Hello,

We make warehouse handling equipment and sell it through dealers, who install and service it. Our customers want to move pallets at night without a driver. We need an autonomous pallet stacker: a truck that finds its way, picks up a pallet, and sets it down on the floor or in a low rack. We expect to sell 400 a year.

It must lift 1000 kg to 3000 mm, with the load centre 600 mm from the forks' upright face. A full laden lift should take 35 s at most. The pallets are 1200 x 1000 mm, entered along their length, without bottom boards. Their centre bearer is 150 mm wide, the outer bearers stand 800 mm apart inside, and the opening is 100 mm high. Lowered forks may stand 90 mm high at most.

Aisles and doors limit the truck to 1100 mm wide, 1850 mm long and 2700 mm high when lowered. Roof beams hang at 4000 mm. It should turn within a radius of 1350 mm and weigh no more than 900 kg empty, for mezzanine floors. Dealers unload it with a crane.

It works indoors on dry concrete, at 1 m/s or more with the forks down, for 6 hours on a charge. Some sites have short ramps of 10 %. It must climb them laden, and hold there if power fails.

Our docking chargers supply 48 V through two sprung contacts, one 48 mm above the other, centred 410 mm above the floor. They meet the truck's right flank, seen from its body toward the forks, and press with up to 200 N.

The truck must meet ISO 3691-4 for driverless trucks, and its forks must pass the ISO 2330 test at three times the rated load.

Regards,
Product management

**Design reasoning**

**Where the load's weight goes**

A counterbalanced truck is the first idea to test. Forks of 1200 mm leave 650 mm of the permitted length behind the fork face. Even if all 900 kg sat at the very back, it would balance 900 x 0.65 = 585 kg m, and the load asks for 1000 x 0.6 = 600. So wheels must stand under the load. Legs outside a 1000 mm pallet would take the truck past 1100 mm, since each needs more than 100 mm for a wheel and its bars. The pallets have no bottom boards, so the legs can run under hollow forks.

I measure along the truck from the nose. The load axle is at 1178 mm. A pallet against the carriage's flaps has its centre at 1044, so the load stays 134 mm inside the axle.

The 90 mm limit sets the wheel: 80 mm in diameter, rising into a window in a fork top that lies at 81. Each fork is 180 wide, on 500 mm centres. Between its 15.88 mm sides there is 148 mm for a leg of 127, with 4 mm to spare outside and 17 inside, where the tip sensor's lead runs.

I size each leg for the wheel's 800 kg rating. That is 7.85 kN at 924 mm from the bulkhead, or 7.25 kN m. Up to the wheels the legs' underside lies 30 mm above the floor, since at 16 a ramp's crest would touch it. That leaves 42 mm of height. Two bars, 25.4 and 12.7 thick, would see 647 MPa, beyond S355. With 15.88 mm webs closing top and bottom, the box sees 196 MPa. Webs of 12.7 would carry it too, but they weigh 8 kg less, and the truck needs that weight behind its drive wheel when it brakes. The legs run on to 1500 as toes, which catch the truck if it tips toward the forks.

For the fork test each fork carries 14.7 kN. At its weld, 554 mm from the load, the moment is 8.15 kN m on a section modulus of 30,900 mm³, which gives 264 MPa. The stress isn't even: I estimate 336 MPa under the sides, close under the yield of S355, and 450 at the worst corner, which might yield locally in that steel. I therefore cut each heel in one piece from 101.6 mm plate, with coves at the bend, and keep the welds clear of the corner. S355 that thick yields from 295 MPa, so the heels would yield beside those welds too. Heels and fork sides are therefore of S690QL, which yields from 630 MPa at that thickness but needs preheated welds. The fatigue life of the welds in legs and forks, which stronger steel doesn't raise, is still to be calculated.

**Three metres from a 2.7 m truck**

A single mast would stand over 3 m high at rest, so the mast has two stages. Cylinders raise the inner mast by 1460 mm, and two leaf chains double that: 81 + 2 x 1460 = 3001 mm.

With about 150 kg of carriage and 110 kg of inner mast, the cylinders hold (1150 x 2 + 110) x 9.81 = 23.6 kN. Two bores of 35 mm have 1924 mm², so the pressure is 12.3 MPa, under a relief valve at 17. At 5.8 l/min the rods rise 50 mm/s and the forks 100, which makes 29 s for the lift. The cylinders stand inside the side columns, outside the rails.

The payload's moment about the chains is 9.81 x 0.685 = 6.7 kN m. Carriage rollers 365 mm apart take 9.2 kN each from it, against a static rating of 32 kN. The rails are rolled S355 mast channel, sawn and drilled. Each sheave turns on two double-row bearings, on a 20 mm C45 pin.

**Steering a truck with a fixed tail**

The load wheels cannot swivel in their legs, so the truck turns about their axle. Two fixed drive wheels at the nose would have to skid sideways. One steered and driven wheel under the body avoids that, with a sprung castor on each side. Four springs press the castors down with about 1.9 kN in all, and the rest stays on the driven tyre.

The motor stands upright on the steering axis. Through 30:1 it gives 105 N m, or 913 N at the 230 mm tyre. Rolling at 2 % of 1780 kg takes 350 N. A 10 % ramp adds 1740 N, and the peak of 310 N m gives 2700 N, so ramps must be short. At 3000 rpm the truck runs at 1.2 m/s.

On a level floor the tyre carries at most 7.1 kN: the whole empty truck less the castors' share, plus 1.3 kN of load. Turning its 75 mm width on the spot at a friction of 0.8 needs about 106 N m. The steering servo gives 28 x 104/18 x 0.93 = 150 N m through a pinion and a ring gear. The wheel steers 95° each way. Its leads hang in a free loop between two clips, so that the twist spreads over their length.

The brake closes without power. Its 7.5 N m becomes 1960 N at the tyre, against 1740 N on the ramp.

**Making 400 a year**

This volume suits laser-cut plate, bent where needed and welded into three main frames: chassis with outer mast, inner mast, and carriage with forks. Fits that welding would spoil are reamed afterwards, or moved to a separate part. The drive plate, which sets the gears' centre distance, is milled alone and screwed to the chassis over shims. Front cover and deck have double curves, so they are vacuum-formed ABS. This needs draft, and steel sleeves under the screws. Motors, gearbox, bearings, cylinders, pump unit, sensors and controllers are bought.

The 48 V, 70 Ah battery holds 3360 Wh. At an average of 450 W that is 7.5 hours. A navigation lidar sits above the lowered mast and sees over a pallet that is carried low; a raised mast and load hide part of its view to the rear. Two safety scanners cover the nose's corners, and a switch strip runs round the base's front and sides. The fork's cable goes over its own pulley to a sprung plunger, which takes up chain stretch.

**Building and servicing it**

The frames are welded and coated first. Load wheels and castors follow, then the drive, which is built with its plate and raised into the shelf from below, and the pump unit. The carriage runs into the inner mast, and the mast is lowered into the outer rails over the cylinders. Chains, controllers, battery and column covers come next, then the sensor head and the deck, and the front cover and skirt last. Six screws release cover and skirt; with its own four out and its leads off, the battery slides straight forward. A panel behind the wheel opens the tyre and steering gears.

**Verdicts**

- Load and lift: height met unladen by geometry, 3001 mm. The mast switch allows another 10 for chain stretch and sag. The legs' bending under the load takes about 6 of it, and whether the rest is enough for the mast's bending and the chains has to be worked out, then tested under load. If not, the cylinders need more stroke. Sideways stability at full height rests on load wheels 500 mm apart, and on legs that bend 1.6 mm per kN. A load 50 mm off centre puts 1 kN more on one leg and 1 kN less on the other, which leans the raised forks about 19 mm to that side, and the lean itself adds to this. I must calculate how much before release, and the legs may have to be stiffer. Sideways stability is to be tested.
- Laden lift in 35 s: met, 29 s.
- Pallet and fork height: met. The fork heels lie between 152 and 371 mm from the centre line, the bearers leave 75 to 400, and the forks lower to 81 mm.
- Size: met, 990 wide, 1653 long, 2434 high lowered and about 3650 at the cylinders' end, under beams at 4000. At full height a pallet and its load must together stay under 1 m.
- Turning radius: met, about 1190 mm to the bumper.
- Mass: met on an estimate of 780 kg, to be weighed.
- Crane: two eyes on the columns, with 10 MPa beside their slots under 780 kg, against 235. Their bending under slanted slings needs its own sum. How level it hangs is to be tested.
- Speed: met nose first, 1.2 m/s with the forks down. Missed forks first, where I limit it to 0.3 m/s, as I do with the forks above 230 mm.
- Six hours: met by calculation, 7.5 to a flat battery. Six hours use 80 % of it, so the 450 W average is to be tested on a real shift.
- Ramp of 10 %: not shown yet, and only possible with the forks raised. Peak torque and brake suffice, and the toes only just clear the foot. Two sums are missing: how long the motor bears 2.3 times its rated torque, and whether the tyre, relieved when the nose points uphill, can grip with 2090 N. At a sharp crest the truck needs 991 x 0.1/4 = 25 mm of clearance and has 30, of which the legs' bending takes up to 3. Laden clearance and tyre grip are to be tested.
- Charger: position met, contacts 48 mm apart, centred at 411 mm. Their 200 N presses on the column cover's 1.9 mm sheet, whose bending isn't calculated yet.
- ISO 2330: met by estimate, with 336 MPa beside the fork heels' welds and 450 at the worst corner, against 630; to be tested.
- ISO 3691-4: missed until the truck has rear safety scanners; the rest is to be tested. Forks first, no safety scanner sees past the tips, so this rests on 0.3 m/s and marked zones. Rear scanners would also allow 1 m/s that way; where they can see past a pallet has to be worked out.

The tightest margin is braking when empty. I estimate that the brake stops the truck at 0.27 g, and that it tips on to its nose at 0.28 g with the forks at 230 mm. A strong brake will rock it, which is why the speed limit begins there. Two skids under the nose catch it, as the toes do at the other end. They lie 21 mm above the floor, where a ramp's foot needs 17, and touch down when the truck leans 8°. A truck that tips at 0.28 g falls over by itself only past 16°. The skids are to be tested with the strongest brake in tolerance. If that brake passes 0.28 g, the truck needs more weight behind its drive wheel, since a weaker one might not hold the ramp. The model below has no rear safety scanners yet, and they hold up its release. Sheaves and fork cable also stand in the mast's window; without a driver looking through, I accept that.

design.py (build123d, millimetres) builds the pieces and their assembly, and ends with product, the parts list, where each made piece names the folder of its shop programs. Its other words: bodies: what moves as one, the first standing still; joins: how the copies of a body hold; joints: a tree, each at 0 in the pose drawn; stops: copies that meet at the end of a range; couples: gears, screws, belts and cables; rolls: how it runs on the floor; springs: their two ends; cables: drawn only; order: each copy with the way it comes from, and how far; show: about six seconds of the product at work; along: threaded on before the wire is fixed; carries: the load of its use; yearly: how many are made in a year; spec: the ratings, loads, sizes and flows of such a product; drives: what moves each axis; tools: tool points with their payload. Part 1 of 5:

FILE: design.py
"""Driverless pallet stacker: 1000 kg to 3000 mm. x runs across, y from the nose to the fork tips, z up."""
import functools
import math

from build123d import *


# Stock sheet and plate
T1, T2, T3, T5, T6, T10, T13, T16, T19, T25, T32, T102 = 1.52, 1.9, 3.04, 4.76, 6.35, 9.53, 12.7, 15.88, 19.05, 25.4, 31.75, 101.6
CLEAR = {3: 3.4, 4: 4.5, 5: 5.5, 6: 6.6, 8: 9, 10: 11, 12: 13}  # clearance holes, ISO 273
SLEEVE, SLEEVE_FLANGE = {5: 7, 6: 8}, 0.8  # steel sleeves that keep a screw's load off plastics
SLEEVE_HOLE = {size: d + 1.5 for size, d in SLEEVE.items()}  # room for the weldment's scatter and for heat
PITCH = {3: 0.5, 4: 0.7, 5: 0.8, 6: 1, 8: 1.25, 10: 1.5, 12: 1.75}
SIDES = (1, -1)  # right, left
EDGE_BREAK = 0.3  # at 45 degrees, on all cut edges that a hand meets, whether drawn or not; small pieces are tumbled instead

# Axes
LENGTH, WIDTH, HEIGHT = 1653, 990, 2434
STEER_Y, WHEELBASE = 187, 991
AXLE_Y = STEER_Y + WHEELBASE
STEER_RANGE = 95  # to each side
LIFT = 1460  # of the inner mast with the forks at their rated height; the chains double it
STROKE = LIFT + 15  # of the cylinders: the upper mast switch trips 5 beyond the lift and 10 before their end

# Body
BODY_HALF = 404
WALL_BACK = 254  # where the body ends and the mast begins
WALL_Y = WALL_BACK - T10
SKIN_BACK = WALL_BACK - 2
FLANK_DRAFT = 3  # lets the cover off its tool
BODY_PLAN = (24, 950, 21, 85)  # nose, front radius, half angle of the front, corner radius
BAND_PLAN = (62, 1150, 16, 110)
DECK_PLAN = (49, 1080, 17, 110)  # in the deck's own plane
DECK_Z, DECK_SLOPE, DECK_H, DECK_WALL, DECK_EDGE = 1277, 20, 24.4, 3.4, 15
DECK_WELL, WELL_DEPTH, WELL_BLEND = (297, -108, 60), 4, 5  # half width, front and corner radius of the floor inside the deck's rim
BAND_T, BAND_LOW, BAND_HIGH, SEAM = 3, 52, 18, 0.4  # depth at the flanks and at the middle; gap to the deck
BAND_STEP = (245, 282)
BAND_SCREW_X, BAND_SCREW_Z = 288, 1198
BAND_SLEEVE, BAND_SHIM = 9, (16, 10, 0.5)  # the shim fills the gap between band and cover
COVER_Z, COVER_TOP, COVER_WALL, COVER_LEAN = 340, 1216, 3, 1
COVER_SHEET, DECK_SHEET = 4.5, 4  # before forming
COVER_INSET, LIP_INSET = 1.7, 3.5
LIP_NOTCH = (235, 1204, 8)  # half width, floor and radius: lets the cover slide out under the deck
RECESS_Z, RECESS_HALF, RECESS_FLARE, RECESS_DEPTH, RECESS_SIDE, RECESS_FOOT, RECESS_R = 505, 268, 14, 17, 36, 55, 75
RECESS_BLENDS, SHOULDER_BLEND = (20, 50), 12
COVER_SCREW_Y, COVER_SCREW_Z, SKIRT_SCREW_Z = 224.5, (697, 1175), 306
GRIP_Y, GRIP_Z, GRIP_L, GRIP_W = 224, 1016, 200, 28
GRIP_CUTTER, GRIP_CUT_X, GRIP_RUN = 80, 431, 170  # a disc cutter's diameter, its axis and its travel
SLEEVE_CUT = (436, 219, 416)  # the same cutter opens the right flank for the charging plate's sleeve
SKIRT_Z = 175
SKIRT_NOTCH = ((166, 198), (SKIN_BACK, 241))
SKIRT_TOP = ((20, 345), (130, 392), (SKIN_BACK, 460))
SKIRT_SIDES = [(0, BODY_PLAN[0] + depth, SKIRT_SCREW_Z) for depth in (0, T1)]  # a point on its outside, and one on its inside

# Chassis
BASE_Z, BUMPER_T, BUMPER_H, BUMPER_END = 37, 12, 21, 291
BASE_TOP = BASE_Z + T19
SKID_X, SKID_Y, NOSE_SKID = 100, 15, (30, 16, 10)  # length, height, and the radius of its front
BUMPER_LINE = ((160, 0, 72), (WIDTH / 2, 104, 47))
NOSE_LINE = ((138, 38), (365, 108), (397.7, 165), (401.9, WALL_Y))
NOSE_WINDOW, NOSE_WINDOW_Z = (152, 27), 82
NOSE_SCREWS = [(x, 105) for x in (-41, -20, 20, 41)]
NOSE_HOLES = [(-48, 159), (0, 166), (48, 159)]
CHEEK_HOLES, CHEEK_HOLE_Z = (56, 96), 93  # along each slanted face of the nose
SHELF_Z, GUARD_BACK, GUARD_Z, GUARD_OPENING = 319, 366, 30, 135
GUARD_MIDDLE = (GUARD_Z + SHELF_Z) / 2
GUARD_PANEL, GUARD_SCREW_X, GUARD_SCREW_ROW = (332, 270), 152, (-115, 0, 115)
SHELF_TOP = SHELF_Z + T19
CORNER_WAY, NOSE_WAY, NOSE_WAY_IN, SHELF_WAY, SOCKET_WAY = (355, 152), 110, 29, 24, 22  # cables to the base; the holes pass M12 plugs
COLUMN_WAY_X, COLUMN_WAY_Z, BEAM_WAY, HEAD_WAY_X = 356, 1100, (368, 2125), 30  # cables up the mast
BULKHEAD_HALF, BULKHEAD_SHOULDER, BULKHEAD_NECK, BULKHEAD_TOP = 396.5, 1266, 318, 1328
TRIP_X, TRIP_L, TRIP_H, TRIP_LEAD = 248, 136, 25, (188, 228)  # switch edges form the bulkhead's top where the inner mast passes close behind it
POST_X, POST_Y, POST_OUTLINE, POST_SCREWS = 405, 275, ((0, 0), (70, 0), (70, 74), (50, 134), (0, 134)), (17, 53)

# Legs and forks
FORK_X, FORK_W, FORK_H, FORK_TOP, HEEL_Y = 250, 180, 60, 81, 420
FORK_WINDOW = (118, 165, 36)
FORK_HEEL = (5, 120, 300)  # deeper by so much at the heel, over this length, and run out here
FORK_LOW, FORK_WALL = FORK_TOP - FORK_H - FORK_HEEL[0], T16
HEEL_X, HEEL_SHANK, HEEL_COVE = 152, 48, 16  # the heel's inner edge; its shank stays behind the face of a closed flap
HEEL_SHOULDER, HEEL_FLARE = 65, 28  # from the heel's back to where it narrows to the fork's width, and the radius there
HEEL_BEVELS, BEVEL_RUN_OUT, BEVEL_R = (4.5, 7), 6, 10  # for full penetration: on the top from above, on the flanks from both sides
HEEL_BACK = HEEL_Y - T32
FORK_ROOT = HEEL_BACK + T102  # where top and sides are welded to the heel
FORK_NOTCH, FORK_STEP = 60, (20, 14)  # from the end of the fork's side; the step under the nose
FORK_CONDUIT, FORK_CONDUIT_L = (12, 2), 1000  # diameter and wall
FORK_LANE = FORK_X - FORK_W / 2 + FORK_WALL + FORK_CONDUIT[0] / 2  # between a fork's side and its leg
FORK_LANE_Z = FORK_TOP - T6 - FORK_CONDUIT[0] / 2
LEG_GAP, LEG_Z, LEG_H, LEG_FOOT, LEG_END = 89.2, 30, 42, 16, 1500  # the underside clears a ramp's crest; only round the axle do the bars reach down to their foot
LEG_OUTER, LEG_INNER = FORK_X + LEG_GAP / 2 + T25, FORK_X - LEG_GAP / 2 - T13
TOE_RISE, TOE_H, TOE_WEB_Z, WHEEL_ROOM = 16, 20, 38, 58  # the toes clear a ramp of 10 %
LOAD_WHEEL_D, LOAD_WHEEL_W, LOAD_HUB_D = 80, 85, 62
BORE, BEARING_D, BEARING_W, SHEAVE_BEARING_W = 20, 47, 14, 18  # ball bearings 6204, and double-row 4204 in the sheaves
SHIM_T, SIDE_PLAY = 1.5, 1.2  # the shims are chosen from 0.5 to 2.5, to suit the welded gap
BEARING_SEAT = BEARING_D - 0.015  # N7
PIN_D = 5  # spring pins, ISO 8752
TIP_Y = LENGTH - FORK_W / 2
TIP_SCREWS = [(x, y) for x in (-50, 50) for y in (-36, -21)]
TIP_SENSOR_Z, TIP_SENSOR_HOLE = 45, 18.5
FLAP_X, FLAP_Z, FLAP_OFF, FLAP_L, FLAP_TAIL, FLAP_OPEN, FLAP_LUG_W = 125, 250, 10.3, 185, 45, 15, 44
FLAP_WEB, SWITCH_GAP = 12, 2  # a switch that senses 4 is set by its nuts to this gap
FLAP_SWITCH, FLAP_SWITCH_OUT, FLAP_SWITCH_L = 30, 12.2, 40  # above the pin: the tail leaves it after 4 of the 15 degrees
FLAP_SPRING, FLAP_SPRING_DROP, FLAP_POCKET = (15, 13), 40, (15.5, 10)

# Mast
MAST_TOP, MAST_Y = 2170, 317
OUTER_RAIL, OUTER_X, OUTER_TOP = (126, 38, 15), 358, 2143  # depth, flange, wall; x of the back
INNER_RAIL, INNER_X, INNER_Z = (120, 34, 12), 317, 92
INNER_TOP = MAST_TOP - T25
ROLLER_D, ROLLER_W, ROLLER_BORE, ROLLER_RACE = 95.6, 20, 35, 62
STUB_SPIGOT, STUB_SPIGOT_L, STUB_COLLAR, STUB_COLLAR_L = 12, 5, 46, 4.5
PAD_D, PAD_SEAT, PAD_SHIM, PAD_PROUD = 20, 7, 1, 1.1  # the shim is chosen for 0.4 of side play
MAST_ROLLERS, CARRIAGE_ROLLERS = (145, 605), (140, 505)
LOWER_TIE_Z, LOWER_TIE_W, LOWER_TIE_GAP, TOP_RIB_H = 376, 30, 50, 50  # the tie's middle passes the bulkhead's top with the gap of ISO 3691-1, its ends pass the trip edges
MAST_SWITCH_L, LOW_SWITCH, TOP_SWITCH = 35, (24, 178), (36, 2101)  # off the outer rail's middle, and z
MAST_CONDUIT, MAST_CONDUIT_X, MAST_CONDUIT_Z = (8, 1), -322.5, (1298, 1855)  # for the fork's cable
COLUMN_Z, COLUMN_LIP, COLUMN_REAR_LIP, COLUMN_HOLE = 58, 328, 336, 6
COLUMN_SCREW_X, COLUMN_FRONT_SCREWS, COLUMN_REAR_SCREWS = 350.5, (1353, 1603, 1803, 2055), (300, 800, 1353, 2055)
LAMP_Y, LAMP_Z = 322, 2051
COLUMN_VENTS, COLUMN_VENT_D = ((263, 512), (292, 2079)), 4
SOCKET_Y, SOCKET_Z = 334, 829  # for a hand charger, on the left column
ISOLATOR_Y, ISOLATOR_Z = 325, 385  # on the left column
BEAM, BEAM_R, BEAM_HALF = (38, 76, 6), 8, 397  # depth, height, wall
BEAM_Y, BEAM_Z = WALL_BACK - BEAM[0] / 2, MAST_TOP - BEAM[1] / 2
BEAM_VENTS, BEAM_VENT_D = (516, 54), 5
EYE_Y, EYE_W, EYE_TOP = 336, 64, 2228
TIE_Z, TIE_FRONT, TIE_BACK, TIE_SCREWS = 1914, 226, 248, (200, 236)
SHEAR_PIN_D, SHEAR_PIN_L, SHEAR_PIN_IN = 8, 24, 14  # takes a chain's pull from the anchor block into the tie bar
RAM_X, RAM_Y, RAM_Z, RAM_TOP, RAM_LUG_Y, RAM_LUG_Z, RAM_PORT_Z = 380, 280, 480, 2090, 336, 1990, 505  # cylinders inside the columns
RAM_TUBE, RAM_BORE, RAM_ROD, RAM_SPIGOT = 42, 35, 28, 16
ROD_HOLE, ROD_TOP = 20, MAST_TOP + 2  # the rod's spigot floats in the top beam
CHAIN_X, CHAIN_D, SHEAVE_Z, SHEAVE_R = 252, 12, 2092, 42
RISING_Y, FALLING_Y = MAST_Y - SHEAVE_R, MAST_Y + SHEAVE_R
SHEAVE_D, SHEAVE_W, SHEAVE_TRACK, SHEAVE_CHAMFER = 88, 40, 20.5, 0.5  # leaf chain BL444 is 19.5 wide
SHEAVE_GAP = SHEAVE_W + 2 * SHIM_T + SIDE_PLAY
SHEAVE_CHEEK_W, SHEAVE_CHEEK_DROP, OVERTRAVEL = 60, 48, 12
CORD_X, PULLEY_D, PULLEY_W, PULLEY_HUB = 184, 100, 20, (26, 24)
SHEAVE_PIN_NOSE, PULLER_THREAD = CHAIN_X - SHEAVE_GAP / 2 - T13 - CORD_X - PULLEY_HUB[1] / 2, 17
PLUNGER_D, PLUNGER_COLLAR, PLUNGER_FLANGE, PLUNGER_DROP, PLUNGER_RISE = 15, 17, (24, 3), 10, 40  # the cable's tensioner
PLUNGER_SPRING, PLUNGER_SPRING_L = (20, 17.6), 64
ANCHOR_BLOCK = (172, 267, 290)  # inner end, outer end, back
ANCHOR_HEAD, ANCHOR_TAIL, ANCHOR_NUT, LOCK_NUT, SPLIT_PIN_END = 36, 25, 10.8, 6, 4.7  # the tail takes nut, lock nut and split pin
ANCHOR_L, FIXED_ANCHOR_L = 100, 57  # the carriage's anchors take up 45 of wear
CARRIAGE_HALF, CARRIAGE_TOP, CARRIAGE_R = 371, 610, 90
CARRIAGE_Y = HEEL_Y - T19
HEEL_BAR_TOP, LOOM_ARM_Z = 166, 485
FORK_SIDES = [s * FORK_X + k * (FORK_W - FORK_WALL) / 2 for s in SIDES for k in SIDES]
CHEEK_X, CHEEK_FRONT, CHEEK_Z, CHAIN_LUG_Z = 279, 293, 78, 400

# Steered drive
WHEEL_D, WHEEL_W, WHEEL_RIM, WHEEL_PCD = 230, 75, 190, 62
WHEEL_Z = WHEEL_D / 2
LAYSHAFT_X, SPUR_RATIO, BEVEL_RATIO, DRIVE_PINION_D = 66, 5, 6, 22
CASE_Z, CASE_TOP, COLLAR_D = 236, 272, 150
MOTOR_D, MOTOR_L, MOTOR_FLANGE, MOTOR_PCD, MOTOR_SHAFT = 110, 158, 136, 123, 14
TERMINAL_BOX = (92, 146)  # its foot and top on the motor
BRAKE_D, BRAKE_L, BRAKE_PCD, ENCODER_D, ENCODER_L, ENCODER_PCD = 103, 43, 90, 50, 26, 62
MODULE, RING_TEETH, PINION_TEETH, BACKLASH = 2.5, 104, 18, 0.12
PINION_W, PINION_BORE, KEY_W, KEY_TOP = 18, 16, 5, 10.3  # key to DIN 6885
SLEW_Z = CASE_TOP + T19
SLEW_D, SLEW_RACE, SLEW_PILOT, SLEW_INNER_PCD, SLEW_OUTER_PCD, SLEW_H = 262, 200, 212, 174, 238, 26
SERVO_ANGLE = -12 * 360 / RING_TEETH
SERVO_R = MODULE * (RING_TEETH + PINION_TEETH) / 2
SERVO_NOSE, SERVO_FLANGE, SERVO_SCREWS, SERVO_TOP = 42, 70, 54, 200
STOP_R, STOP_ANGLE, STOP_Z, STOP_D, LIMIT_ANGLE, SWITCH_HOLE = 150, 110, 238, 20, 100, 12.5  # the switches trip at 95.5, the buffers meet at 101
LUG_H = 19
DRIVE_PLATE = ((138, 52), (180, 66), (180, 190), (141.5, 228), (141.5, 322))  # its right half
DRIVE_SEAT_R, DRIVE_SEAT_DEPTH, DRIVE_SHIM = 138, 1, 1  # faced for the slewing bearing
DRIVE_PLATE_Z = SHELF_Z - DRIVE_SEAT_DEPTH
DRIVE_PLATE_TOP = DRIVE_PLATE_Z + T19
DRIVE_BOLTS, DRIVE_LUG = [(s * x, y) for s in SIDES for x, y in ((165, 95), (126, 297))], (60, 34, 13)  # length, width, and the hole from its end

# Sprung castors
CASTOR_X, CASTOR_Y, CASTOR_D, CASTOR_TRAIL, CASTOR_H = 268, 172, 80, 22, 112
CASTOR_SCREWS, CASTOR_SCREW_ROW, CASTOR_SCREW_Z = (100, 76), (-40, 0, 40), (180, 285)
CASTOR_BACK, CASTOR_GUSSET_X, CASTOR_GUSSET_L = (70, 165, 305), 20, 76  # half width, foot and top
GUIDE_X, GUIDE_D, GUIDE_L, GUIDE_THREAD, CASTOR_DROP, CASTOR_RISE = 58, 16, 90, 18, 3, 8
CARRIER_W, CARRIER_TOP = 156, CASTOR_H + T19
CASTOR_BRACKET_Z = CARRIER_TOP + GUIDE_L - T19 - CASTOR_DROP
BUSH_D, BUSH_FLANGE, BUSH_FLANGE_T = 22, 32, 3
BUSH_NOSE = CASTOR_BRACKET_Z - CARRIER_TOP - CASTOR_RISE
SPRING_D, SPRING_WIRE, SPRING_COILS, SPRING_FREE = 32, 4.5, 7, 82
SPRING_L = CASTOR_BRACKET_Z - BUSH_FLANGE_T - CARRIER_TOP

# Sensor head
HEAD_Y, HEAD_Z, HEAD_W, HEAD_DEPTH, HEAD_H = 165, 2035, 150, 100, 262
LIDAR_Y, LIDAR_D, LIDAR_H, LIDAR_SCREWS, LIDAR_SPACER = 170, 103, 63, 60, 19
LIDAR_CAP, LIDAR_RIB = (106, 3), (40, 7, 12)  # the rib's angle, height and width
LIDAR_PLATE_HOLES, TABLE_SCREW = (-33, 33), (62, 43)
HEAD_HOLE_Y, HEAD_HOLE_Z = 136, (2160, 2238)
GUARD_W, GUARD_POST_D = 160, 9
GUARD_POSTS = [(72, -72), (-72, 72)]
TABLE_Z = HEAD_Z + HEAD_H
GUARD_POST_L = HEIGHT - 3 - TABLE_Z - 2 * T3
EAR_X, EAR_Z, EAR_TOP, EAR_FRONT, EAR_BACK, EAR_SCREW_X, EAR_SCREW_Z = 113, 2100, 2253, 174, 240, 94, (2114, 2150)
HOOD_FRONT, HOOD_TOP, HOOD_LIP, HOOD_SLOPE, HOOD_L, HOOD_BACK = 47, 2244, 16, 48, 106, 165
HOOD_SCREW_Y, HOOD_SCREW_Z = 148, (2175, 2222)
BRACKET_PLAY = 0.25  # on each side of a bent bracket
HOOD_HALF = HEAD_W / 2 - T3 - BRACKET_PLAY
CAMERA, CAMERA_DOWN, CAMERA_SCREWS = (100, 26, 26), 30, 112
VISOR_ROOT, VISOR_L, VISOR_RISE = 12, 56, 18
CAMERA_WAY = 16
SPOT, SOUNDER, SOUNDER_XY = (54, 46, 46), (36, 36, 24), (22, 0)
SPOT_PIVOT, SPOT_OFF, SPOT_TILT, SPOT_KEY_HOLE = (-34, 155, 2070), (-16, 10), 27, 6  # the spot falls 4 m ahead of the truck
SPOT_SCREWS = [(SPOT_PIVOT[0] + s * 12, SPOT_PIVOT[1] + 5) for s in SIDES]

# Deck
DECK_SCREWS = [(s * 245, -20) for s in SIDES]
STOP_BUTTONS = [(s * 335, -43) for s in SIDES]
BUTTONS = [(-250, -70), (-212, -88), (195, -88), (215, -52)]
KEY_SWITCH = (-279, -39)
PANEL_HOLE = 22.5  # IEC 60947-5-1
SCREEN, SCREEN_GLASS, SCREEN_Y, SCREEN_Z, SCREEN_TILT = (275, 206, 14), (221, 126), 100, 1260, 15
SCREEN_BACK, VESA, VESA_V = 40, 75, 128  # VESA MIS-D 75
STAND_HALF, STAND_Z, STAND_TOP, STAND_NECK, STAND_SCREWS = 172, 1305, 1338, 110, [(s * 110, 1320) for s in SIDES]
GROMMET_HOLE, BEAM_HOLE = 20, 28
ANTENNA_X, ANTENNA_Y, ANTENNA_L = 153, 190, 168

# Scanners and charging plate
SCANNER, SCANNER_Z, SCANNER_OFF, SCANNER_SCREWS = (64, 56, 76), 88, 8, (-25, 25)
CHARGE, CHARGE_Y, CHARGE_Z = (144, 78, 25), 271, 411
CONTACT, CONTACT_OFF, CONTACT_PITCH, CONTACT_THREAD = (128, 20, T6), 24, 46, 13
CHARGE_SCREW, CHARGE_SINK, CHARGE_SLOT = 46, 10, 14
CHARGE_SEAT, STUD_SLEEVE, STUD_L, CHARGE_WINDOW = 8, (10, 6.4, 32), 50, (290, 72)  # behind the plate
LUG_T, LUG_L, LUG_BARREL = 1.5, 28, 9  # an insulated ring lug for 10 mm2

# Behind the cover
BATTERY, BATTERY_Z, BATTERY_EAR_X, BATTERY_EAR_Z = (600, 140, 290), 752, 315, (775, 1020)
BATTERY_SCREWS = [(s * BATTERY_EAR_X, z) for z in BATTERY_EAR_Z for s in SIDES]
BATTERY_POLES = ((170, 1010), (135, 860))  # plus, minus
TRAY_SCREWS = [(x, 722) for x in (-260, -150, 60, 260)]
PUMP_X, PUMP_Y, PUMP_Z, PUMP_SCREWS, HOSE_Y, HOSE_Z = -95, 166, 640, (36, 84), 210, 722
FILLER_LEAN = 40  # toward the nose, clear of the battery's tray
PANEL, PANEL_Z, PANEL_OFF = (620, 160), 1136, 6
PANEL_SCREWS = [(x, y) for x in (-298, 298) for y in (-54, 54)]
BOARD, BOARD_R, BOARD_X, BOARD_SCREWS, BOARD_OFF = (110, 80, 1.6), 3, -112, (100, 70), 8
BOARD_PLUGS = {name: (x, y) for y, names in ((28, ("supply", "left button", "right button", "far button", "spot", "sounder")), (-28, ("fork", "CAN", "left lamp", "valve", "charger", "right lamp"))) for name, x in zip(names, (-34, -16, -3, 10, 23, 36))}
REEL, REEL_X, REEL_Z, REEL_FOOT = (38, 100, 100), 219, 232, (62, 84, 4)  # the height encoder's drum, on the bulkhead's back between wheel well and carriage
REEL_SENSOR, REEL_OUTLET, REEL_SCREWS = (40, 22), (-7, 94), [(29, s * 32) for s in SIDES]
WIRE_ARM_Z, REEL_WAY = 540, (250, 360)
WALL_UNITS = {  # width, height, depth, x, z
    "Traction controller": (120, 150, 55, -195, 455),
    "Pump controller": (90, 140, 50, -315, 450),
    "Steering controller": (60, 130, 50, 240, 460),
    "Charge contactor": (56, 70, 50, 320, 430),
    "Main contactor": (56, 70, 55, -357, 790),
    "Main fuse": (46, 90, 32, -352, 915),
    "Steering fuse": (26, 70, 30, -114, 430),
}
PANEL_UNITS = {
    "Converter": (90, 110, 40, -232, PANEL_Z),
    "Navigation computer": (180, 110, 55, 58, PANEL_Z),
    "Safety controller": (100, 110, 55, 222, PANEL_Z),
}
JUNCTION = (80, 60, 28, 0, 500)  # on the carriage
UNIT_EAR, UNIT_FOOT = 14, 3

# Harness: a trunk runs along the bulkhead, up its right side and back along the panel
CLIP_T, LEAD_CLIP_T, CLIP_REACH, CLIP_GAP = 1.4, 1.2, 8, 0.2  # P-clips: their bands, from the bundle to the screw, and between the legs
TRUNK_D, TRUNK_X, TRUNK_LOW, TRUNK_HIGH, LANE_PITCH = 25, 352, 558, 1058, 5
LOW_CLIPS, RISER_CLIPS, HIGH_CLIPS = (-300, -170, 0, 160, 300), (640, 810, 980), (282, 160, -45, -177)
LOOP = ((6, 458), (6, 530), (-95, 530), (-200, 395), (-304, 395), (-304, 571))  # x and z of the steered drive's leads, from the clip that turns with it to the fixed one
DRIVE_CLIP_D, LOOP_R, LOOP_PITCH, LOOP_REACH = 16, 60, 5, 65  # both clips sit so far in front of the steering axis
LEAD_BRACKET, LEAD_POST = (48, 17, 13, 24), (20, 17)  # half widths on the brake and at the clip, rear edge, drop; the post's width, and its gap to the loop's middle
TRAY_CLIP_D, TRAY_CLIPS, TRAY_CLIP_Y = 15, (-180, 0, 180), 150
LEAD_CLIP_D, COLUMN_CLIPS, NOSE_CLIP_Z, CARRIAGE_CLIPS = 8, (520, 950, 1400, 1850), 200, ((FORK_LANE, 260), (60, 400))


# Drawing aids

CUT = Mode.SUBTRACT
ON_BASE = (Align.CENTER, Align.CENTER, Align.MIN)
UP, DOWN, FRONT, REAR, RIGHT, LEFT = (0, 0, 1), (0, 0, -1), (0, -1, 0), (0, 1, 0), (1, 0, 0), (-1, 0, 0)
ACROSS, ALONG = Plane.XZ.location, Plane.YZ.location  # a plate stood across the truck, or along it


def sin(degrees):
    return math.sin(math.radians(degrees))


def cos(degrees):
    return math.cos(math.radians(degrees))


def tan(degrees):
    return math.tan(math.radians(degrees))


def at(point, axis):
    """A place whose z points along axis."""
    return Plane(origin=point, z_dir=axis).location


def up(z):
    return Pos(0, 0, z)


def circle_of(pcd, count, start=0):
    return [(pcd / 2 * cos(start + k * 360 / count), pcd / 2 * sin(start + k * 360 / count)) for k in range(count)]


def square_of(w, h):
    return [(i * w / 2, k * h / 2) for i in SIDES for k in SIDES]


def both_halves(right):
    """The corners of a symmetric outline from those of its right half."""
    return list(right) + [(-p[0], *p[1:]) for p in reversed(right) if p[0]]


def outline(corners):
    """A face through corners (x, y), or (x, y, radius) where one is rounded."""
    with BuildSketch() as face:
        Polygon(*[c[:2] for c in corners], align=None)
        for x, y, radius in (c for c in corners if len(c) == 3):
            fillet(face.vertices().sort_by_distance((x, y, 0))[0], radius)
    return face.sketch


def bent_strip(line, t, radius):
    """The section of a bent sheet: one face follows line, the metal lies to its left, radius is inside each bend."""
    points = [Vector(p) for p in line]
    ways = [(b - a).normalized() for a, b in zip(points, points[1:])]
    near, far = [], []
    for p, a, b in zip(points, ways[:1] + ways, ways + ways[-1:]):
        q = p + Vector(0, 0, 1).cross(a + b) * (t / (1 + a.dot(b)))
        turn = a.cross(b).Z
        radii = [(), ()] if abs(turn) < 1e-9 else [(radius + t,), (radius,)] if turn > 0 else [(radius,), (radius + t,)]
        near.append((p.X, p.Y, *radii[0]))
        far.append((q.X, q.Y, *radii[1]))
    return outline(near + far[::-1])


def holes(points, d):
    """Round holes in the sketch that is open."""
    with Locations(*points):
        Circle(d / 2, mode=CUT)


def block(x, y, z, mode=Mode.ADD):
    """A box between the limits x, y and z."""
    with Locations((sum(x) / 2, sum(y) / 2, sum(z) / 2)):
        Box(abs(x[1] - x[0]), abs(y[1] - y[0]), abs(z[1] - z[0]), mode=mode)


def boss(d, start, end, mode=Mode.ADD):
    """A cylinder from one point to another."""
    way = Vector(end) - Vector(start)
    with Locations(at(start, way)):
        Cylinder(d / 2, way.length, align=ON_BASE, mode=mode)


def spin(profile, place=Location(), mode=Mode.ADD):
    """Revolves corners (radius, height) about the z of place."""
    revolve(place * ACROSS * outline(profile), Axis.Z.located(place), mode=mode)


def ring(outside, inside, low, high):
    return [(inside / 2, low), (outside / 2, low), (outside / 2, high), (inside / 2, high)]


def drill(places, d, depth, sunk=0):
    """Holes into the -z of places; sunk is the thread size of a countersunk head, ISO 10642."""
    mouth = [(1.12 * sunk, 0), (d / 2, d / 2 - 1.12 * sunk)] if sunk else [(d / 2, 0)]
    for place in places:
        spin([(0, 0), *mouth, (d / 2, -depth), (0, -depth)], place, CUT)


def break_mouths(places, d):
    """Breaks the edges of holes that stay open."""
    for place in places:
        spin([(0, 0), (d / 2 + EDGE_BREAK, 0), (d / 2, -EDGE_BREAK), (0, -EDGE_BREAK)], place, CUT)


def drill_blind(places, d, depth):
    for place in places:
        spin([(0, 0), (d / 2, 0), (d / 2, -depth), (0, -depth - d / 2 / tan(59))], place, CUT)


def tap_blind(places, size, depth):
    """Blind threads with their core holes, three pitches deeper."""
    core, floor = round(size - PITCH[size], 1) / 2, depth + 3 * PITCH[size]
    for place in places:
        spin([(0, 0), (size / 2, 0), (size / 2, -depth), (core, -depth), (core, -floor), (0, -floor - core / tan(59))], place, CUT)


def gear_face(teeth):
    """An involute spur gear of 20 degrees, with a tooth on +x."""
    pitch = MODULE * teeth / 2
    base, tip, root = pitch * cos(20), pitch + MODULE, pitch - 1.25 * MODULE

    def half_tooth(r):
        lean = math.acos(min(base / r, 1))
        return math.degrees((math.pi * MODULE / 2 - BACKLASH) / (2 * pitch) + tan(20) - math.radians(20) - math.tan(lean) + lean)

    def point(r, angle):
        return r * cos(angle), r * sin(angle)

    start = max(base, root)
    radii = [start + (tip - start) * k / 4 for k in range(5)]
    with BuildSketch() as face:
        with BuildLine():
            for middle in (k * 360 / teeth for k in range(teeth)):
                for side in SIDES:
                    Spline(*[point(r, middle + side * half_tooth(r)) for r in radii])
                    if start > root:
                        Line(point(root, middle + side * half_tooth(start)), point(start, middle + side * half_tooth(start)))
                CenterArc((0, 0), tip, middle - half_tooth(tip), 2 * half_tooth(tip))
                CenterArc((0, 0), root, middle + half_tooth(start), 360 / teeth - 2 * half_tooth(start))
        make_face()
    return face.sketch


# Places that several pieces share

def flank(side, z, inset, y=COVER_SCREW_Y):
    """A place on a flank of the body, inset from the skirt's outside, with its z outward and its y upright."""
    x = BODY_HALF - inset / cos(FLANK_DRAFT) - (WALL_BACK - y) * tan(FLANK_DRAFT)
    return Plane((side * x, y, z), x_dir=(sin(FLANK_DRAFT), side * cos(FLANK_DRAFT), 0), z_dir=(side * cos(FLANK_DRAFT), -sin(FLANK_DRAFT), 0)).location


def cover_flank(side, z, y=COVER_SCREW_Y):
    return flank(side, z, COVER_INSET + (z - COVER_Z) * tan(COVER_LEAN) * sin(FLANK_DRAFT), y) * Rot(-COVER_LEAN * sin(FLANK_DRAFT), 0, 0)


def nose_face(side, index, along, z):
    """A place on a slanted face of the nose wall, with its z outward and its y upright."""
    a, b = (Vector(side * x, y, z) for x, y in NOSE_LINE[index:index + 2])
    way = (b - a).normalized()
    return Plane((a + b) / 2 if along is None else a + way * along, x_dir=way * side, z_dir=(way * side).cross(Vector(UP))).location


def band_screw(side):
    nose, radius = BAND_PLAN[:2]
    turn = math.degrees(math.asin(side * BAND_SCREW_X / radius))
    return at((side * BAND_SCREW_X, nose + radius * (1 - cos(turn)), BAND_SCREW_Z), (sin(turn), -cos(turn), 0))


def about_steering(radius, angle):
    return radius * cos(angle), STEER_Y + radius * sin(angle)


def unit_screws(w, h, d, x, z):
    return [(x, z + s * (h + UNIT_EAR) / 2) for s in SIDES]


def clip_at(place, d, turn):
    """The place of a clip's screw, for a bundle that runs over place; turn is the way from the bundle to the screw."""
    return place * Rot(0, 0, turn) * Pos(d / 2 + CLIP_REACH, 0, 0)


DRIVE = Pos(0, STEER_Y, 0)
WHEEL_AXIS = at((0, 0, WHEEL_Z), RIGHT)
WALL = Pos(0, WALL_Y, 0) * ACROSS  # the bulkhead's front, in x and z
PANEL_FACE = WALL * Pos(0, 0, PANEL_OFF + T6)
DECK = Pos(0, WALL_BACK, DECK_Z) * Rot(DECK_SLOPE, 0, 0)
DECK_TOP = DECK * Pos(0, 0, DECK_H)
WELL = DECK_TOP * up(-WELL_DEPTH)
SCREEN_FACE = Pos(0, SCREEN_Y, SCREEN_Z) * Rot(90 - SCREEN_TILT, 0, 0)
HEAD = Pos(0, HEAD_Y, HEAD_Z)
TABLE = Pos(0, LIDAR_Y, TABLE_Z)
HOOD = Pos(0, HOOD_FRONT, HOOD_TOP - HOOD_LIP) * Rot(180 - HOOD_SLOPE, 0, 0)  # its slanted face; -y runs down it
CHARGE_FACE = Pos(BODY_HALF, CHARGE_Y, CHARGE_Z) * ALONG
CARRIAGE_BACK = Pos(0, CARRIAGE_Y, 0) * ACROSS
REEL_SEAT = Pos(REEL_X, WALL_BACK, REEL_Z)
REEL_BOLTS = [REEL_SEAT * at((x, REEL_FOOT[2], z), REAR) for x, z in REEL_SCREWS]
WIRE_X, WIRE_Y = REEL_X + REEL_OUTLET[0], WALL_BACK + REEL_OUTLET[1]
SPOT_SEAT = Pos(*SPOT_PIVOT[:2], HEAD_Z + T3)
NOSE_LEADS = nose_face(-1, 0, NOSE_WAY, 0)
BUMPER_LEAD = NOSE_LEADS * Pos(0, BASE_Z + T19 / 2, 31)  # on the base plate's edge
SHELF_WAYS = both_halves([CORNER_WAY]) + [tuple((NOSE_LEADS * up(-NOSE_WAY_IN)).position)[:2]]
SERVO_XY = about_steering(SERVO_R, SERVO_ANGLE)
STOP_POSTS = [about_steering(STOP_R, 90 - s * STOP_ANGLE) for s in SIDES]
LIMIT_SWITCHES = [about_steering(STOP_R, 90 - s * LIMIT_ANGLE) for s in SIDES]
SCANNER_SEATS = [nose_face(s, 1, None, SCANNER_Z + SCANNER[2] / 2) for s in SIDES]
COVER_SCREWS = [cover_flank(s, z) for s in SIDES for z in COVER_SCREW_Z]
SKIRT_SCREWS = [flank(s, SKIRT_SCREW_Z, 0) for s in SIDES]
CHARGE_SCREWS = [CHARGE_FACE * Pos(s * CHARGE_SCREW, 0, 0) for s in SIDES]
CASTOR_BRACKET_SCREWS = [at((s * CASTOR_X + x, WALL_BACK, z), REAR) for s in SIDES for z in CASTOR_SCREW_Z for x in CASTOR_SCREW_ROW]
POST_BOLTS = [at((s * (POST_X + x), POST_Y, BASE_Z), DOWN) for s in SIDES for x in POST_SCREWS]
PUMP_BOLTS = [at((PUMP_X + x, WALL_BACK, PUMP_Z + z), REAR) for x, z in square_of(*PUMP_SCREWS)]
WALL_CLIPS = [clip_at(WALL * Pos(x, TRUNK_LOW), TRUNK_D, 90) for x in LOW_CLIPS] + [clip_at(WALL * Pos(TRUNK_X, z), TRUNK_D, 0) for z in RISER_CLIPS]
PANEL_CLIPS = [clip_at(PANEL_FACE * Pos(x, TRUNK_HIGH), TRUNK_D, 90) for x in HIGH_CLIPS]
LOOP_FACE = Pos(0, STEER_Y - LOOP_REACH, 0) * ACROSS
LOOP_CLIPS = [clip_at(LOOP_FACE * Pos(*p), DRIVE_CLIP_D, 180) for p in (LOOP[0], LOOP[-1])]
CHARGE_CLIPS = [clip_at(Pos(x, TRAY_CLIP_Y, BATTERY_Z - T5) * Rot(180, 0, 0), TRAY_CLIP_D, 90) for x in TRAY_CLIPS]
RAIL_CLIPS = [Plane((s * OUTER_X, MAST_Y, z), x_dir=FRONT, z_dir=(s, 0, 0)).location for s in SIDES for z in COLUMN_CLIPS]
NOSE_CLIP = clip_at(NOSE_LEADS * Pos(0, NOSE_CLIP_Z, -T6) * Rot(180, 0, 0), LEAD_CLIP_D, 180)
FORK_CLIPS = [clip_at(CARRIAGE_BACK * Pos(s * x, z), LEAD_CLIP_D, 90 - 90 * s) for s in SIDES for x, z in CARRIAGE_CLIPS]


# Skin: front cover, skirt, band and deck

def plan(shape, inset):
    """The body seen from above, run on past the mast's front."""
    nose, radius, angle, corner = shape
    tip = nose + inset - (radius - inset) * (1 / cos(angle) - 1)
    half = BODY_HALF - inset / cos(FLANK_DRAFT)
    x = (half - (WALL_BACK - tip) * tan(FLANK_DRAFT)) / (1 - tan(angle) * tan(FLANK_DRAFT))
    return outline(both_halves([(0, tip, radius - inset), (x, tip + x * tan(angle), corner - inset), (half + 60 * tan(FLANK_DRAFT), WALL_BACK + 60)]))


def prism(shape, inset, low, high):
    return Solid.extrude((Pos(0, 0, low) * plan(shape, inset)).face(), (0, 0, high - low))


def band_top(y):
    return DECK_Z - (WALL_BACK - y) * tan(DECK_SLOPE)


def shoulder(drop, inset, rise):
    """All that lies under a chamfer which meets the band's outline at drop below the band's top, and climbs rise for each mm inward."""
    def rim(step):
        level = Plane(Pos(0, 0, step * rise - drop) * DECK)
        return prism(BAND_PLAN, step + inset, 0, 2 * DECK_Z).split(level, Keep.BOTTOM).faces().filter_by(level).sort_by(Axis.Z)[-1]
    low, high = rim(-45), rim(12)
    return Solid.make_loft([low.outer_wire(), high.outer_wire()], ruled=True).fuse(Solid.extrude(low, (0, 0, -DECK_Z)))


def recess(inset):
    """The scoop in the cover's front: a curved floor with sloping sides."""
    def patch(depth):
        share = (depth - inset) / RECESS_DEPTH
        half, foot = RECESS_HALF - share * RECESS_SIDE, RECESS_Z + share * RECESS_FOOT
        shape = outline(both_halves([(half, foot, RECESS_R - share * RECESS_SIDE / 2), (half + RECESS_FLARE, DECK_Z)]))
        front = prism(BODY_PLAN, COVER_INSET + depth, 0, 2 * DECK_Z).faces().sort_by(Axis.Y)[0]
        return Compound(front.intersect(Solid.extrude((ACROSS * shape).face(), (0, WALL_BACK, 0)))).faces()[0]
    mouth, floor = patch(inset - 4), patch(inset + RECESS_DEPTH)
    sides = [Face.make_surface_from_curves(*(e if (e @ 0 - near @ 0).length < (e @ 1 - near @ 0).length else e.reversed(reconstruct=True) for e in (near, floor.edges().sort_by_distance(near @ 0.5)[0]))) for near in mouth.edges()]
    return Solid(Shell([mouth, floor, *sides])).fix()


def is_crease(form, edge, skin):
    """Whether the shoulder meets skin at an edge of form."""
    point = edge @ 0.5
    if point.Z < DECK_Z - 200 or point.Y > WALL_BACK or skin.distance_to(point) > 0.01:
        return False
    a, b = (face.normal_at(point) for face in form.faces() if any(edge.is_same(e) for e in face.edges()))
    return a.get_angle(b) > 10


@functools.cache
def cover_form(inset):
    """The solid that the cover's outside (inset 0) or its tool bounds."""
    lean = Pos(0, BODY_PLAN[0], COVER_Z) * Rot(-COVER_LEAN, 0, 0) * Pos(0, -BODY_PLAN[0], -COVER_Z)
    front = prism(BODY_PLAN, COVER_INSET + inset, COVER_Z - 40, DECK_Z - 20).cut(recess(1.03 * inset))
    for depth, radius in ((0, RECESS_BLENDS[0] - inset), (RECESS_DEPTH, RECESS_BLENDS[1] + inset)):  # the scoop's mouth, then its floor
        level = prism(BODY_PLAN, COVER_INSET + inset + depth, 0, 2 * DECK_Z).shell()
        front = front.fillet(radius, [e for e in front.edges() if COVER_Z < (e @ 0.5).Z < COVER_TOP and abs((e @ 0.5).X) < RECESS_HALF + RECESS_FLARE and level.distance_to(e @ 0.5) < 0.1])
    middle = shoulder(BAND_HIGH + 5, 1.79 * inset, 0.9).split(Plane.XZ.offset(-150))
    for side in SIDES:
        foot = Vector(side * BAND_STEP[1], 96, band_top(96) - BAND_LOW - 8)
        slope = Vector(side * 0.48, -0.72, 0.5).normalized()
        middle = middle.split(Plane(foot - slope * 0.92 * inset, z_dir=slope), Keep.BOTTOM)
    low = shoulder(BAND_LOW + 9, 1.22 * inset, 1.8)
    form = Compound((lean * front).intersect(low.fuse(middle))).solids()[0].split(Plane.XZ.offset(-WALL_BACK - 8))
    for start, end in ((0, BAND_STEP[0] - 20), (BAND_STEP[1] + 30, WIDTH)):  # the shoulder's edge, in the middle and round the corners
        rim = [e for e in form.edges() if start <= abs((e @ 0.5).X) < end and is_crease(form, e, (lean * front).shell())]
        form = form.fillet(SHOULDER_BLEND - inset, rim)
    return form.fuse(prism(BAND_PLAN, LIP_INSET + inset, DECK_Z - 200, DECK_Z - 30)).clean()


def make_front_cover():
    with BuildPart() as cover:
        add(cover_form(0))
        block((-WIDTH, WIDTH), (0, SKIN_BACK), (COVER_Z, COVER_TOP), Mode.INTERSECT)
        add(cover_form(COVER_WALL), mode=CUT)
        drill([p * up(1) for p in COVER_SCREWS + [band_screw(s) for s in SIDES]], SLEEVE_HOLE[6], 12)
        boss(GRIP_CUTTER, SLEEVE_CUT, (SLEEVE_CUT[0], WALL_BACK, SLEEVE_CUT[2]), CUT)
        half, floor, radius = LIP_NOTCH
        with BuildSketch(Plane.XZ):
            with Locations((0, floor + radius)):
                SlotOverall(2 * half, 2 * radius)
        extrude(amount=-WALL_BACK / 2, mode=CUT)
        with BuildSketch(Plane.XZ.offset(-GRIP_Y)):  # the grips' slots, as a disc cutter leaves them
            with Locations(*[(s * GRIP_CUT_X, GRIP_Z) for s in SIDES]):
                SlotCenterToCenter(GRIP_RUN, GRIP_CUTTER, rotation=90)
        extrude(amount=GRIP_W / 2, both=True, mode=CUT)
    return cover.part


def wrapped(shape, t, cutters):
    """A sheet rolled to a plan of the body and trimmed by cutters, with its edges square to it."""
    sheet = Shell(prism(shape, 0, 0, 2 * DECK_Z).faces().filter_by(Axis.Z, reverse=True).sort_by(Axis.Y)[:-1])
    for cutter in cutters:
        sheet = Shell(Compound(sheet.intersect(cutter)).faces())
    return Solid.thicken(sheet, -t)


def sheet_rim(sheet, point):
    """The edges round that side of a bent sheet which is nearest to point, without those of its holes."""
    skin = [sheet.faces().sort_by_distance(point)[0]]
    for face in skin:
        skin += [f for f in sheet.faces() if f not in skin and any(e in f.edges() and f.normal_at(e @ 0.5).get_angle(face.normal_at(e @ 0.5)) < 1 for e in face.edges())]
    edges = [e for face in skin for e in face.outer_wire().edges()]
    return [e for e in edges if edges.count(e) == 1]


def dressed(blank, *points):
    """A bent sheet with its edges broken on the sides that are nearest to points."""
    with BuildPart() as sheet:
        add(blank.solid().chamfer(EDGE_BREAK, None, [e for point in points for e in sheet_rim(blank, point)]), clean=False)
    return sheet.part


def make_skirt():
    return dressed(skirt_blank(), *SKIRT_SIDES)


def skirt_blank():
    with BuildSketch(Plane.YZ) as side:
        with BuildLine():
            ThreePointArc(*SKIRT_TOP)
            Polyline(SKIRT_TOP[0], (SKIRT_TOP[0][0], SKIRT_Z), (SKIRT_NOTCH[0][0], SKIRT_Z), *SKIRT_NOTCH, SKIRT_TOP[-1])
        make_face()
    shell = wrapped(BODY_PLAN, T1, [extrude(side.sketch, WIDTH, both=True)])
    with BuildPart() as skirt:
        add(shell)
        drill([p * up(1) for p in SKIRT_SCREWS], CLEAR[6] + 1, 4)
        with BuildSketch(Plane(flank(1, CHARGE_Z, 0, CHARGE_Y))):  # open to the rear: it slides past the charging plate's sleeve
            SlotCenterToCenter(2 * CHARGE_SCREW, SLEEVE_HOLE[6] + 2)
        extrude(amount=3, both=True, mode=CUT)
    return skirt.part


def make_band():
    level = COVER_TOP + 2 * SEAM
    side = outline([(0, band_top(0) - SEAM), (SKIN_BACK, band_top(SKIN_BACK) - SEAM), (SKIN_BACK, level), (WALL_BACK - (DECK_Z - BAND_LOW - level) / tan(DECK_SLOPE), level), (0, band_top(0) - BAND_LOW)])
    notch = outline(both_halves([(BAND_STEP[0], band_top(0) - BAND_HIGH), (2 * BAND_STEP[1] - BAND_STEP[0], band_top(0) + BAND_HIGH - 2 * BAND_LOW)]))
    shell = wrapped(BAND_PLAN, BAND_T, [extrude(ALONG * side, WIDTH, both=True).cut(Solid.extrude((ACROSS * notch).face(), (0, WALL_BACK, WALL_BACK * tan(DECK_SLOPE))))])
    with BuildPart() as band:
        add(shell)
        drill([band_screw(s) * Pos(0, 0, 1) for s in SIDES], SLEEVE_HOLE[6], 6)
    return band.part


@functools.cache
def deck_form(inset):
    """The solid that the deck's outside (inset 0) or its tool bounds; its sides lean in by the deck's slope, so that its front stands upright."""
    with BuildPart() as form:
        loft([Pos(0, -WALL_BACK, z) * plan(DECK_PLAN, inset / cos(DECK_SLOPE) + z * tan(DECK_SLOPE) - 1) for z in (-10, DECK_H - inset)], ruled=True)
        fillet(form.faces().sort_by(Axis.Z)[-1].edges().sort_by(Axis.Y)[:-1], DECK_EDGE - inset)
        (half, front, radius), grow, rim = DECK_WELL, inset * tan(22.5), DECK_H - inset
        floor = outline(both_halves([(half + grow, front - grow, radius + grow), (half + grow, WALL_BACK)]))
        extrude(up(rim - WELL_DEPTH) * floor, WELL_DEPTH + 1, UP, taper=-45, mode=CUT)
        for z, blend in ((rim - WELL_DEPTH, WELL_BLEND + inset), (rim, WELL_BLEND - inset)):
            step = [e for e in form.edges() if abs((e @ 0.5).Z - z) < 0.01 and (e @ 0.5).Y < 0 and floor.distance_to(tuple(e @ 0.5)[:2]) < WELL_DEPTH + 0.1]
            fillet(step, blend)
    return form.part


def deck_ways():
    """Where the cables of antennas, trip edges and screen go down through the deck, and the holes' sizes."""
    ways = [(s * x, y, 10) for x, y in ((ANTENNA_X, ANTENNA_Y), TRIP_LEAD) for s in SIDES] + [(0, ANTENNA_Y, 20)]
    return [((x, (y - WELL.position.Y) / cos(DECK_SLOPE)), d) for x, y, d in ways]

def make_deck():
    with BuildPart() as deck:
        add(deck_form(0))
        block((-WIDTH, WIDTH), (-WALL_BACK, -5), (0, 2 * DECK_H), Mode.INTERSECT)
        add(deck_form(DECK_WALL), mode=CUT)
        with BuildSketch(Plane.XY.offset(DECK_H)):
            for xy, d in [(p, PANEL_HOLE) for p in STOP_BUTTONS + BUTTONS + [KEY_SWITCH]] + [(p, SLEEVE_HOLE[5]) for p in DECK_SCREWS] + deck_ways():
                with Locations(xy):
                    Circle(d / 2)
        extrude(amount=-WELL_DEPTH - DECK_WALL, mode=CUT)
    return deck.part


# Chassis

def plate(face, t):
    """A flat piece cut from plate."""
    with BuildPart() as part:
        extrude(face, t)
    return part.part


def turned(profile):
    with BuildPart() as part:
        spin(profile)
    return part.part


def bumper_line(inset):
    """The right half of the bumper's outline, moved inward."""
    (x0, y0, r0), (x1, y1, r1) = BUMPER_LINE
    turn = math.degrees(math.atan2(y1 - y0, x1 - x0))
    return [(x0 - inset * tan(turn / 2), y0 + inset, r0 - inset), (x1 - inset, y1 + inset * tan(45 - turn / 2), r1 - inset), (x1 - inset, BUMPER_END)]


def make_base_plate():
    (x0, y0), (x1, y1), (x2, y2), (x3, y3) = NOSE_LINE
    opening = [(x3 - 12, y3), (x2 - 12, y2 + 3, 10), (x1 - 8, y1 + 10, 10), (x0 - 2, y0 + 10, 10)]  # for the wheels
    with BuildPart() as base:
        extrude(outline(both_halves(bumper_line(BUMPER_T) + [(x3, BUMPER_END), (x3, y3)] + opening)), T19)
        drill([up(-BASE_Z) * p for p in POST_BOLTS], CLEAR[10], T19, sunk=10)
        drill([up(-BASE_Z) * BUMPER_LEAD * up(2)], 8, 50)  # for the bumper's lead
    return base.part


def make_nose_skid():
    """Catches the truck if a strong brake tips it, and clears the foot of a ramp of 10 %; about its upper front edge."""
    length, height, radius = NOSE_SKID
    return plate(outline([(0, -height, radius), (length, -height), (length, 0), (0, 0)]), T25)


def make_nose_wall():
    end = (NOSE_LINE[-1][0], WALL_Y - T6 * tan(FLANK_DRAFT))
    with BuildPart() as wall:
        extrude(Pos(0, 0, BASE_TOP) * bent_strip(both_halves([end, *NOSE_LINE[-2::-1]])[::-1], T6, 8), SHELF_Z - BASE_TOP)
        front = Pos(0, NOSE_LINE[0][1], 0) * ACROSS
        with BuildSketch(Plane(front)):
            with Locations((0, NOSE_WINDOW_Z)):
                RectangleRounded(*NOSE_WINDOW, 8)
        extrude(amount=-T6, mode=CUT)
        drill([front * Pos(*p) for p in NOSE_SCREWS + NOSE_HOLES], CLEAR[4], T6)
        break_mouths([front * Pos(*p) for p in NOSE_HOLES], CLEAR[4])
        cheeks = [nose_face(s, 0, along, CHEEK_HOLE_Z) for s in SIDES for along in CHEEK_HOLES]
        drill(cheeks, CLEAR[6], T6)
        break_mouths(cheeks, CLEAR[6])
        drill([seat * Pos(0, v) for seat in SCANNER_SEATS for v in SCANNER_SCREWS], 6, T6)
        drill(SCANNER_SEATS, SOCKET_WAY, T6)
        drill([NOSE_CLIP], 4, T6)
        drill(SKIRT_SCREWS, 6, T6 + 3)
    return wall.part


def column_ways():
    """Notches for the hoses and cables that leave the body: x, z, width, height."""
    width = 2 * (BODY_HALF - COLUMN_WAY_X)
    return ([(s * BODY_HALF, z, width, h) for s in SIDES for z, h in ((RAM_PORT_Z, 30), (COLUMN_WAY_Z, 70))]
            + [(BODY_HALF, CHARGE_Z + s * CONTACT_OFF, width, 26) for s in SIDES] + [(-BODY_HALF, ISOLATOR_Z + 21, width, 88)])


def make_bulkhead():
    with BuildPart() as wall:
        with BuildSketch():
            low, seat, neck = NOSE_LINE[-1][0] - 0.4, BULKHEAD_TOP - TRIP_H, TRIP_X - TRIP_L / 2 - 2
            add(outline(both_halves([(LEG_INNER, SHELF_TOP), (LEG_INNER, LEG_Z), (low, LEG_Z), (low, SHELF_Z), (BULKHEAD_HALF, SHELF_TOP), (BULKHEAD_HALF, BULKHEAD_SHOULDER), (BULKHEAD_NECK, BULKHEAD_SHOULDER), (BULKHEAD_NECK, seat), (neck, seat), (neck, BULKHEAD_TOP, 3)])))
            for x, z, w, h in column_ways():
                with Locations((x, z)):
                    RectangleRounded(w, h, 8, mode=CUT)
            holes(STAND_SCREWS + [(REEL_X + x, REEL_Z + z) for x, z in REEL_SCREWS] + [p for unit in WALL_UNITS.values() for p in unit_screws(*unit)], 5)
            holes([(x, PANEL_Z + y) for x, y in PANEL_SCREWS], 6)
            holes(TRAY_SCREWS + BATTERY_SCREWS, 8)
            holes([REEL_WAY], SOCKET_WAY)
        extrude(amount=T10)
        own = (Pos(0, WALL_BACK, 0) * ACROSS).inverse()
        for places, size in ((CASTOR_BRACKET_SCREWS, 10), (PUMP_BOLTS, 8)):
            drill([own * p for p in places], CLEAR[size], T10, sunk=size)
        drill([own * p for p in WALL_CLIPS], 5, T10)
    return wall.part


def make_drive_guard():
    """One side of the wheel's well, about its mid height."""
    with BuildPart() as guard:
        extrude(bent_strip([(LEG_INNER, WALL_Y), (LEG_INNER, GUARD_BACK), (GUARD_OPENING, GUARD_BACK)], T6, 8), SHELF_Z - GUARD_MIDDLE, both=True)
        drill([at((GUARD_SCREW_X, GUARD_BACK, z), REAR) for z in GUARD_SCREW_ROW], 6, T6)
    return guard.part


def make_guard_panel():
    """Comes off under the raised forks, for the tyre, the steering gears and the grease nipple."""
    with BuildSketch() as face:
        RectangleRounded(*GUARD_PANEL, 8)
        holes([(s * GUARD_SCREW_X, z) for s in SIDES for z in GUARD_SCREW_ROW], CLEAR[6])
    return plate(face.sketch, T3)


def make_drive_shelf():
    """Reaches round the drive plate from both sides and behind."""
    tongue, inset, gap = LEG_INNER - 2, 4.5, 2
    (x0, y0), (x1, y1), (x2, y2), (x3, y3) = NOSE_LINE
    window = [(x + gap, y + gap, 8) for x, y in DRIVE_PLATE[:1:-1]]
    front = (window[-1][0], y0 + inset + (window[-1][0] - x0 + inset) * (y1 - y0) / (x1 - x0))
    with BuildSketch() as face:
        add(outline(both_halves(window + [front, (x1 - inset, y1 + inset, 12), (x2 - inset, y2 + inset, 12), (x3 - inset, y3), (tongue, y3), (tongue, GUARD_BACK - 2, 12)])))
        holes(SHELF_WAYS, SHELF_WAY)
    return plate(face.sketch, T19)


def make_drive_lug():
    """Stands out from the shelf's top over the drive plate, which the wheel presses up against it; about its hole."""
    length, width, end = DRIVE_LUG
    with BuildSketch() as face:
        with Locations((length / 2 - end, 0)):
            RectangleRounded(length, width, 6)
        holes([(0, 0)], 10)
    return plate(face.sketch, T19)


def make_drive_plate():
    """Holds slewing bearing and servo at the gears' centre distance; machined by itself and screwed in."""
    with BuildPart() as seat:
        with BuildSketch():
            add(outline(both_halves([(*p, 10) for p in DRIVE_PLATE])))
            holes([(0, STEER_Y)], SLEW_PILOT)
            holes([SERVO_XY], SERVO_NOSE)
            holes([(x, STEER_Y + y) for x, y in circle_of(SLEW_OUTER_PCD, 8, 22.5)], CLEAR[8])
            holes([(SERVO_XY[0] + x, SERVO_XY[1] + y) for x, y in square_of(SERVO_SCREWS, SERVO_SCREWS)], 6)
            holes(STOP_POSTS, STOP_D)
            holes(LIMIT_SWITCHES, SWITCH_HOLE)
            holes(DRIVE_BOLTS, CLEAR[10])
        extrude(amount=T19)
        boss(2 * DRIVE_SEAT_R, (0, STEER_Y, 0), (0, STEER_Y, DRIVE_SEAT_DEPTH), CUT)
    return seat.part


def make_steering_stop():
    with BuildPart() as post:
        Cylinder(STOP_D / 2 + 0.025, DRIVE_PLATE_TOP - STOP_Z, align=ON_BASE)
        chamfer(post.edges().filter_by(GeomType.CIRCLE), 1)
    return post.part


def leg_side():
    """About its wheel's axle; the toe runs on to keep the truck from tipping, and rises to clear a ramp."""
    foot, low, root, toe = LEG_FOOT - LOAD_WHEEL_D / 2, LEG_Z - LOAD_WHEEL_D / 2, WALL_BACK - AXLE_Y, LEG_END - AXLE_Y
    with BuildSketch() as face:
        add(outline([(root, low), (-WHEEL_ROOM, low), (low - foot - WHEEL_ROOM, foot), (WHEEL_ROOM, foot), (toe, foot + TOE_RISE, 8), (toe, foot + TOE_RISE + TOE_H, 8), (toe - 120, low + LEG_H), (root, low + LEG_H)]))
        holes([(0, 0)], BORE)
    return face.sketch


def make_leg_bar():
    with BuildPart() as bar:
        extrude(leg_side(), T25)
        drill([at((0, LEG_Z + LEG_H - LOAD_WHEEL_D / 2, T25 / 2), REAR)], PIN_D, LEG_Z + LEG_H - LEG_FOOT)
    return bar.part


def make_inner_leg_bar():
    return plate(leg_side(), T13)


def make_leg_web():
    """Two close each leg to a box, flush with its top and underside, without a break from bulkhead to wheel."""
    return plate(outline(square(LEG_GAP, AXLE_Y - WHEEL_ROOM - WALL_BACK)), T16)


def make_leg_toe():
    return plate(outline(square(LEG_GAP, LEG_END - AXLE_Y - WHEEL_ROOM - 20)), T10)


def square(w, length):
    """The corners of a rectangle that stands on the x axis."""
    return both_halves([(w / 2, 0), (w / 2, length)])


def make_bumper_post():
    with BuildPart() as post:
        extrude(outline(POST_OUTLINE), T25 / 2, both=True)
        tap_blind([at((x, 0, 0), FRONT) for x in POST_SCREWS], 10, 19)
    return post.part


def make_cover_tab():
    """Carries a screw of the front cover, about its seat; its face follows the flank's draft."""
    reach, lean = WALL_Y - COVER_SCREW_Y - COVER_WALL * sin(FLANK_DRAFT), tan(FLANK_DRAFT)
    with BuildPart() as tab:
        extrude(outline([(x + y * lean, y) for x, y in ((0, -12), (0, reach), (-20, reach), (-10, 8), (-10, -12))]), T19 / 2, both=True)
        drill([at((0, 0, 0), (1, -lean, 0))], 6, 11)
    return tab.part


def make_charge_tab():
    """Takes the charging plate's front screw."""
    reach = WALL_Y - CHARGE_Y + CHARGE_SCREW
    with BuildSketch() as face:
        add(outline([(-14, -11, 5), (reach, -11), (reach, 11), (-14, 11, 5)]))
        holes([(0, 0)], 6)
    return plate(face.sketch, T6)


def make_deck_tab():
    """Carries a screw of the deck on its slanted top."""
    seat = WELL * Pos(0, DECK_SCREWS[0][1], -DECK_WALL)
    knee = seat.position.Z + (WALL_Y - seat.position.Y) * tan(DECK_SLOPE)
    nose = [(seat * Pos(0, -10, -drop)).position for drop in (0, 16)]
    with BuildPart() as tab:
        extrude(ALONG * outline([(WALL_Y, knee), *[(p.Y, p.Z) for p in nose], (WALL_Y, knee - 28)]), T19 / 2, both=True)
        tap_blind([seat], 5, 9)
    return tab.part


def make_load_axle():
    with BuildPart() as axle:
        Cylinder(BORE / 2 - 0.005, LEG_OUTER - LEG_INNER, align=ON_BASE)
        chamfer(axle.edges().filter_by(GeomType.CIRCLE), 1)
        drill([at((BORE / 2, 0, T25 / 2), RIGHT)], PIN_D, BORE)
    return axle.part


# Mast

def channel(size, length):
    """A rolled mast channel, with its back on y = 0."""
    depth, flange, wall = size
    with BuildSketch() as section:
        Rectangle(depth, flange, align=(Align.CENTER, Align.MIN))
        with Locations((0, wall)):
            Rectangle(depth - 2 * wall, flange, align=(Align.CENTER, Align.MIN), mode=CUT)
    return plate(section.sketch, length)
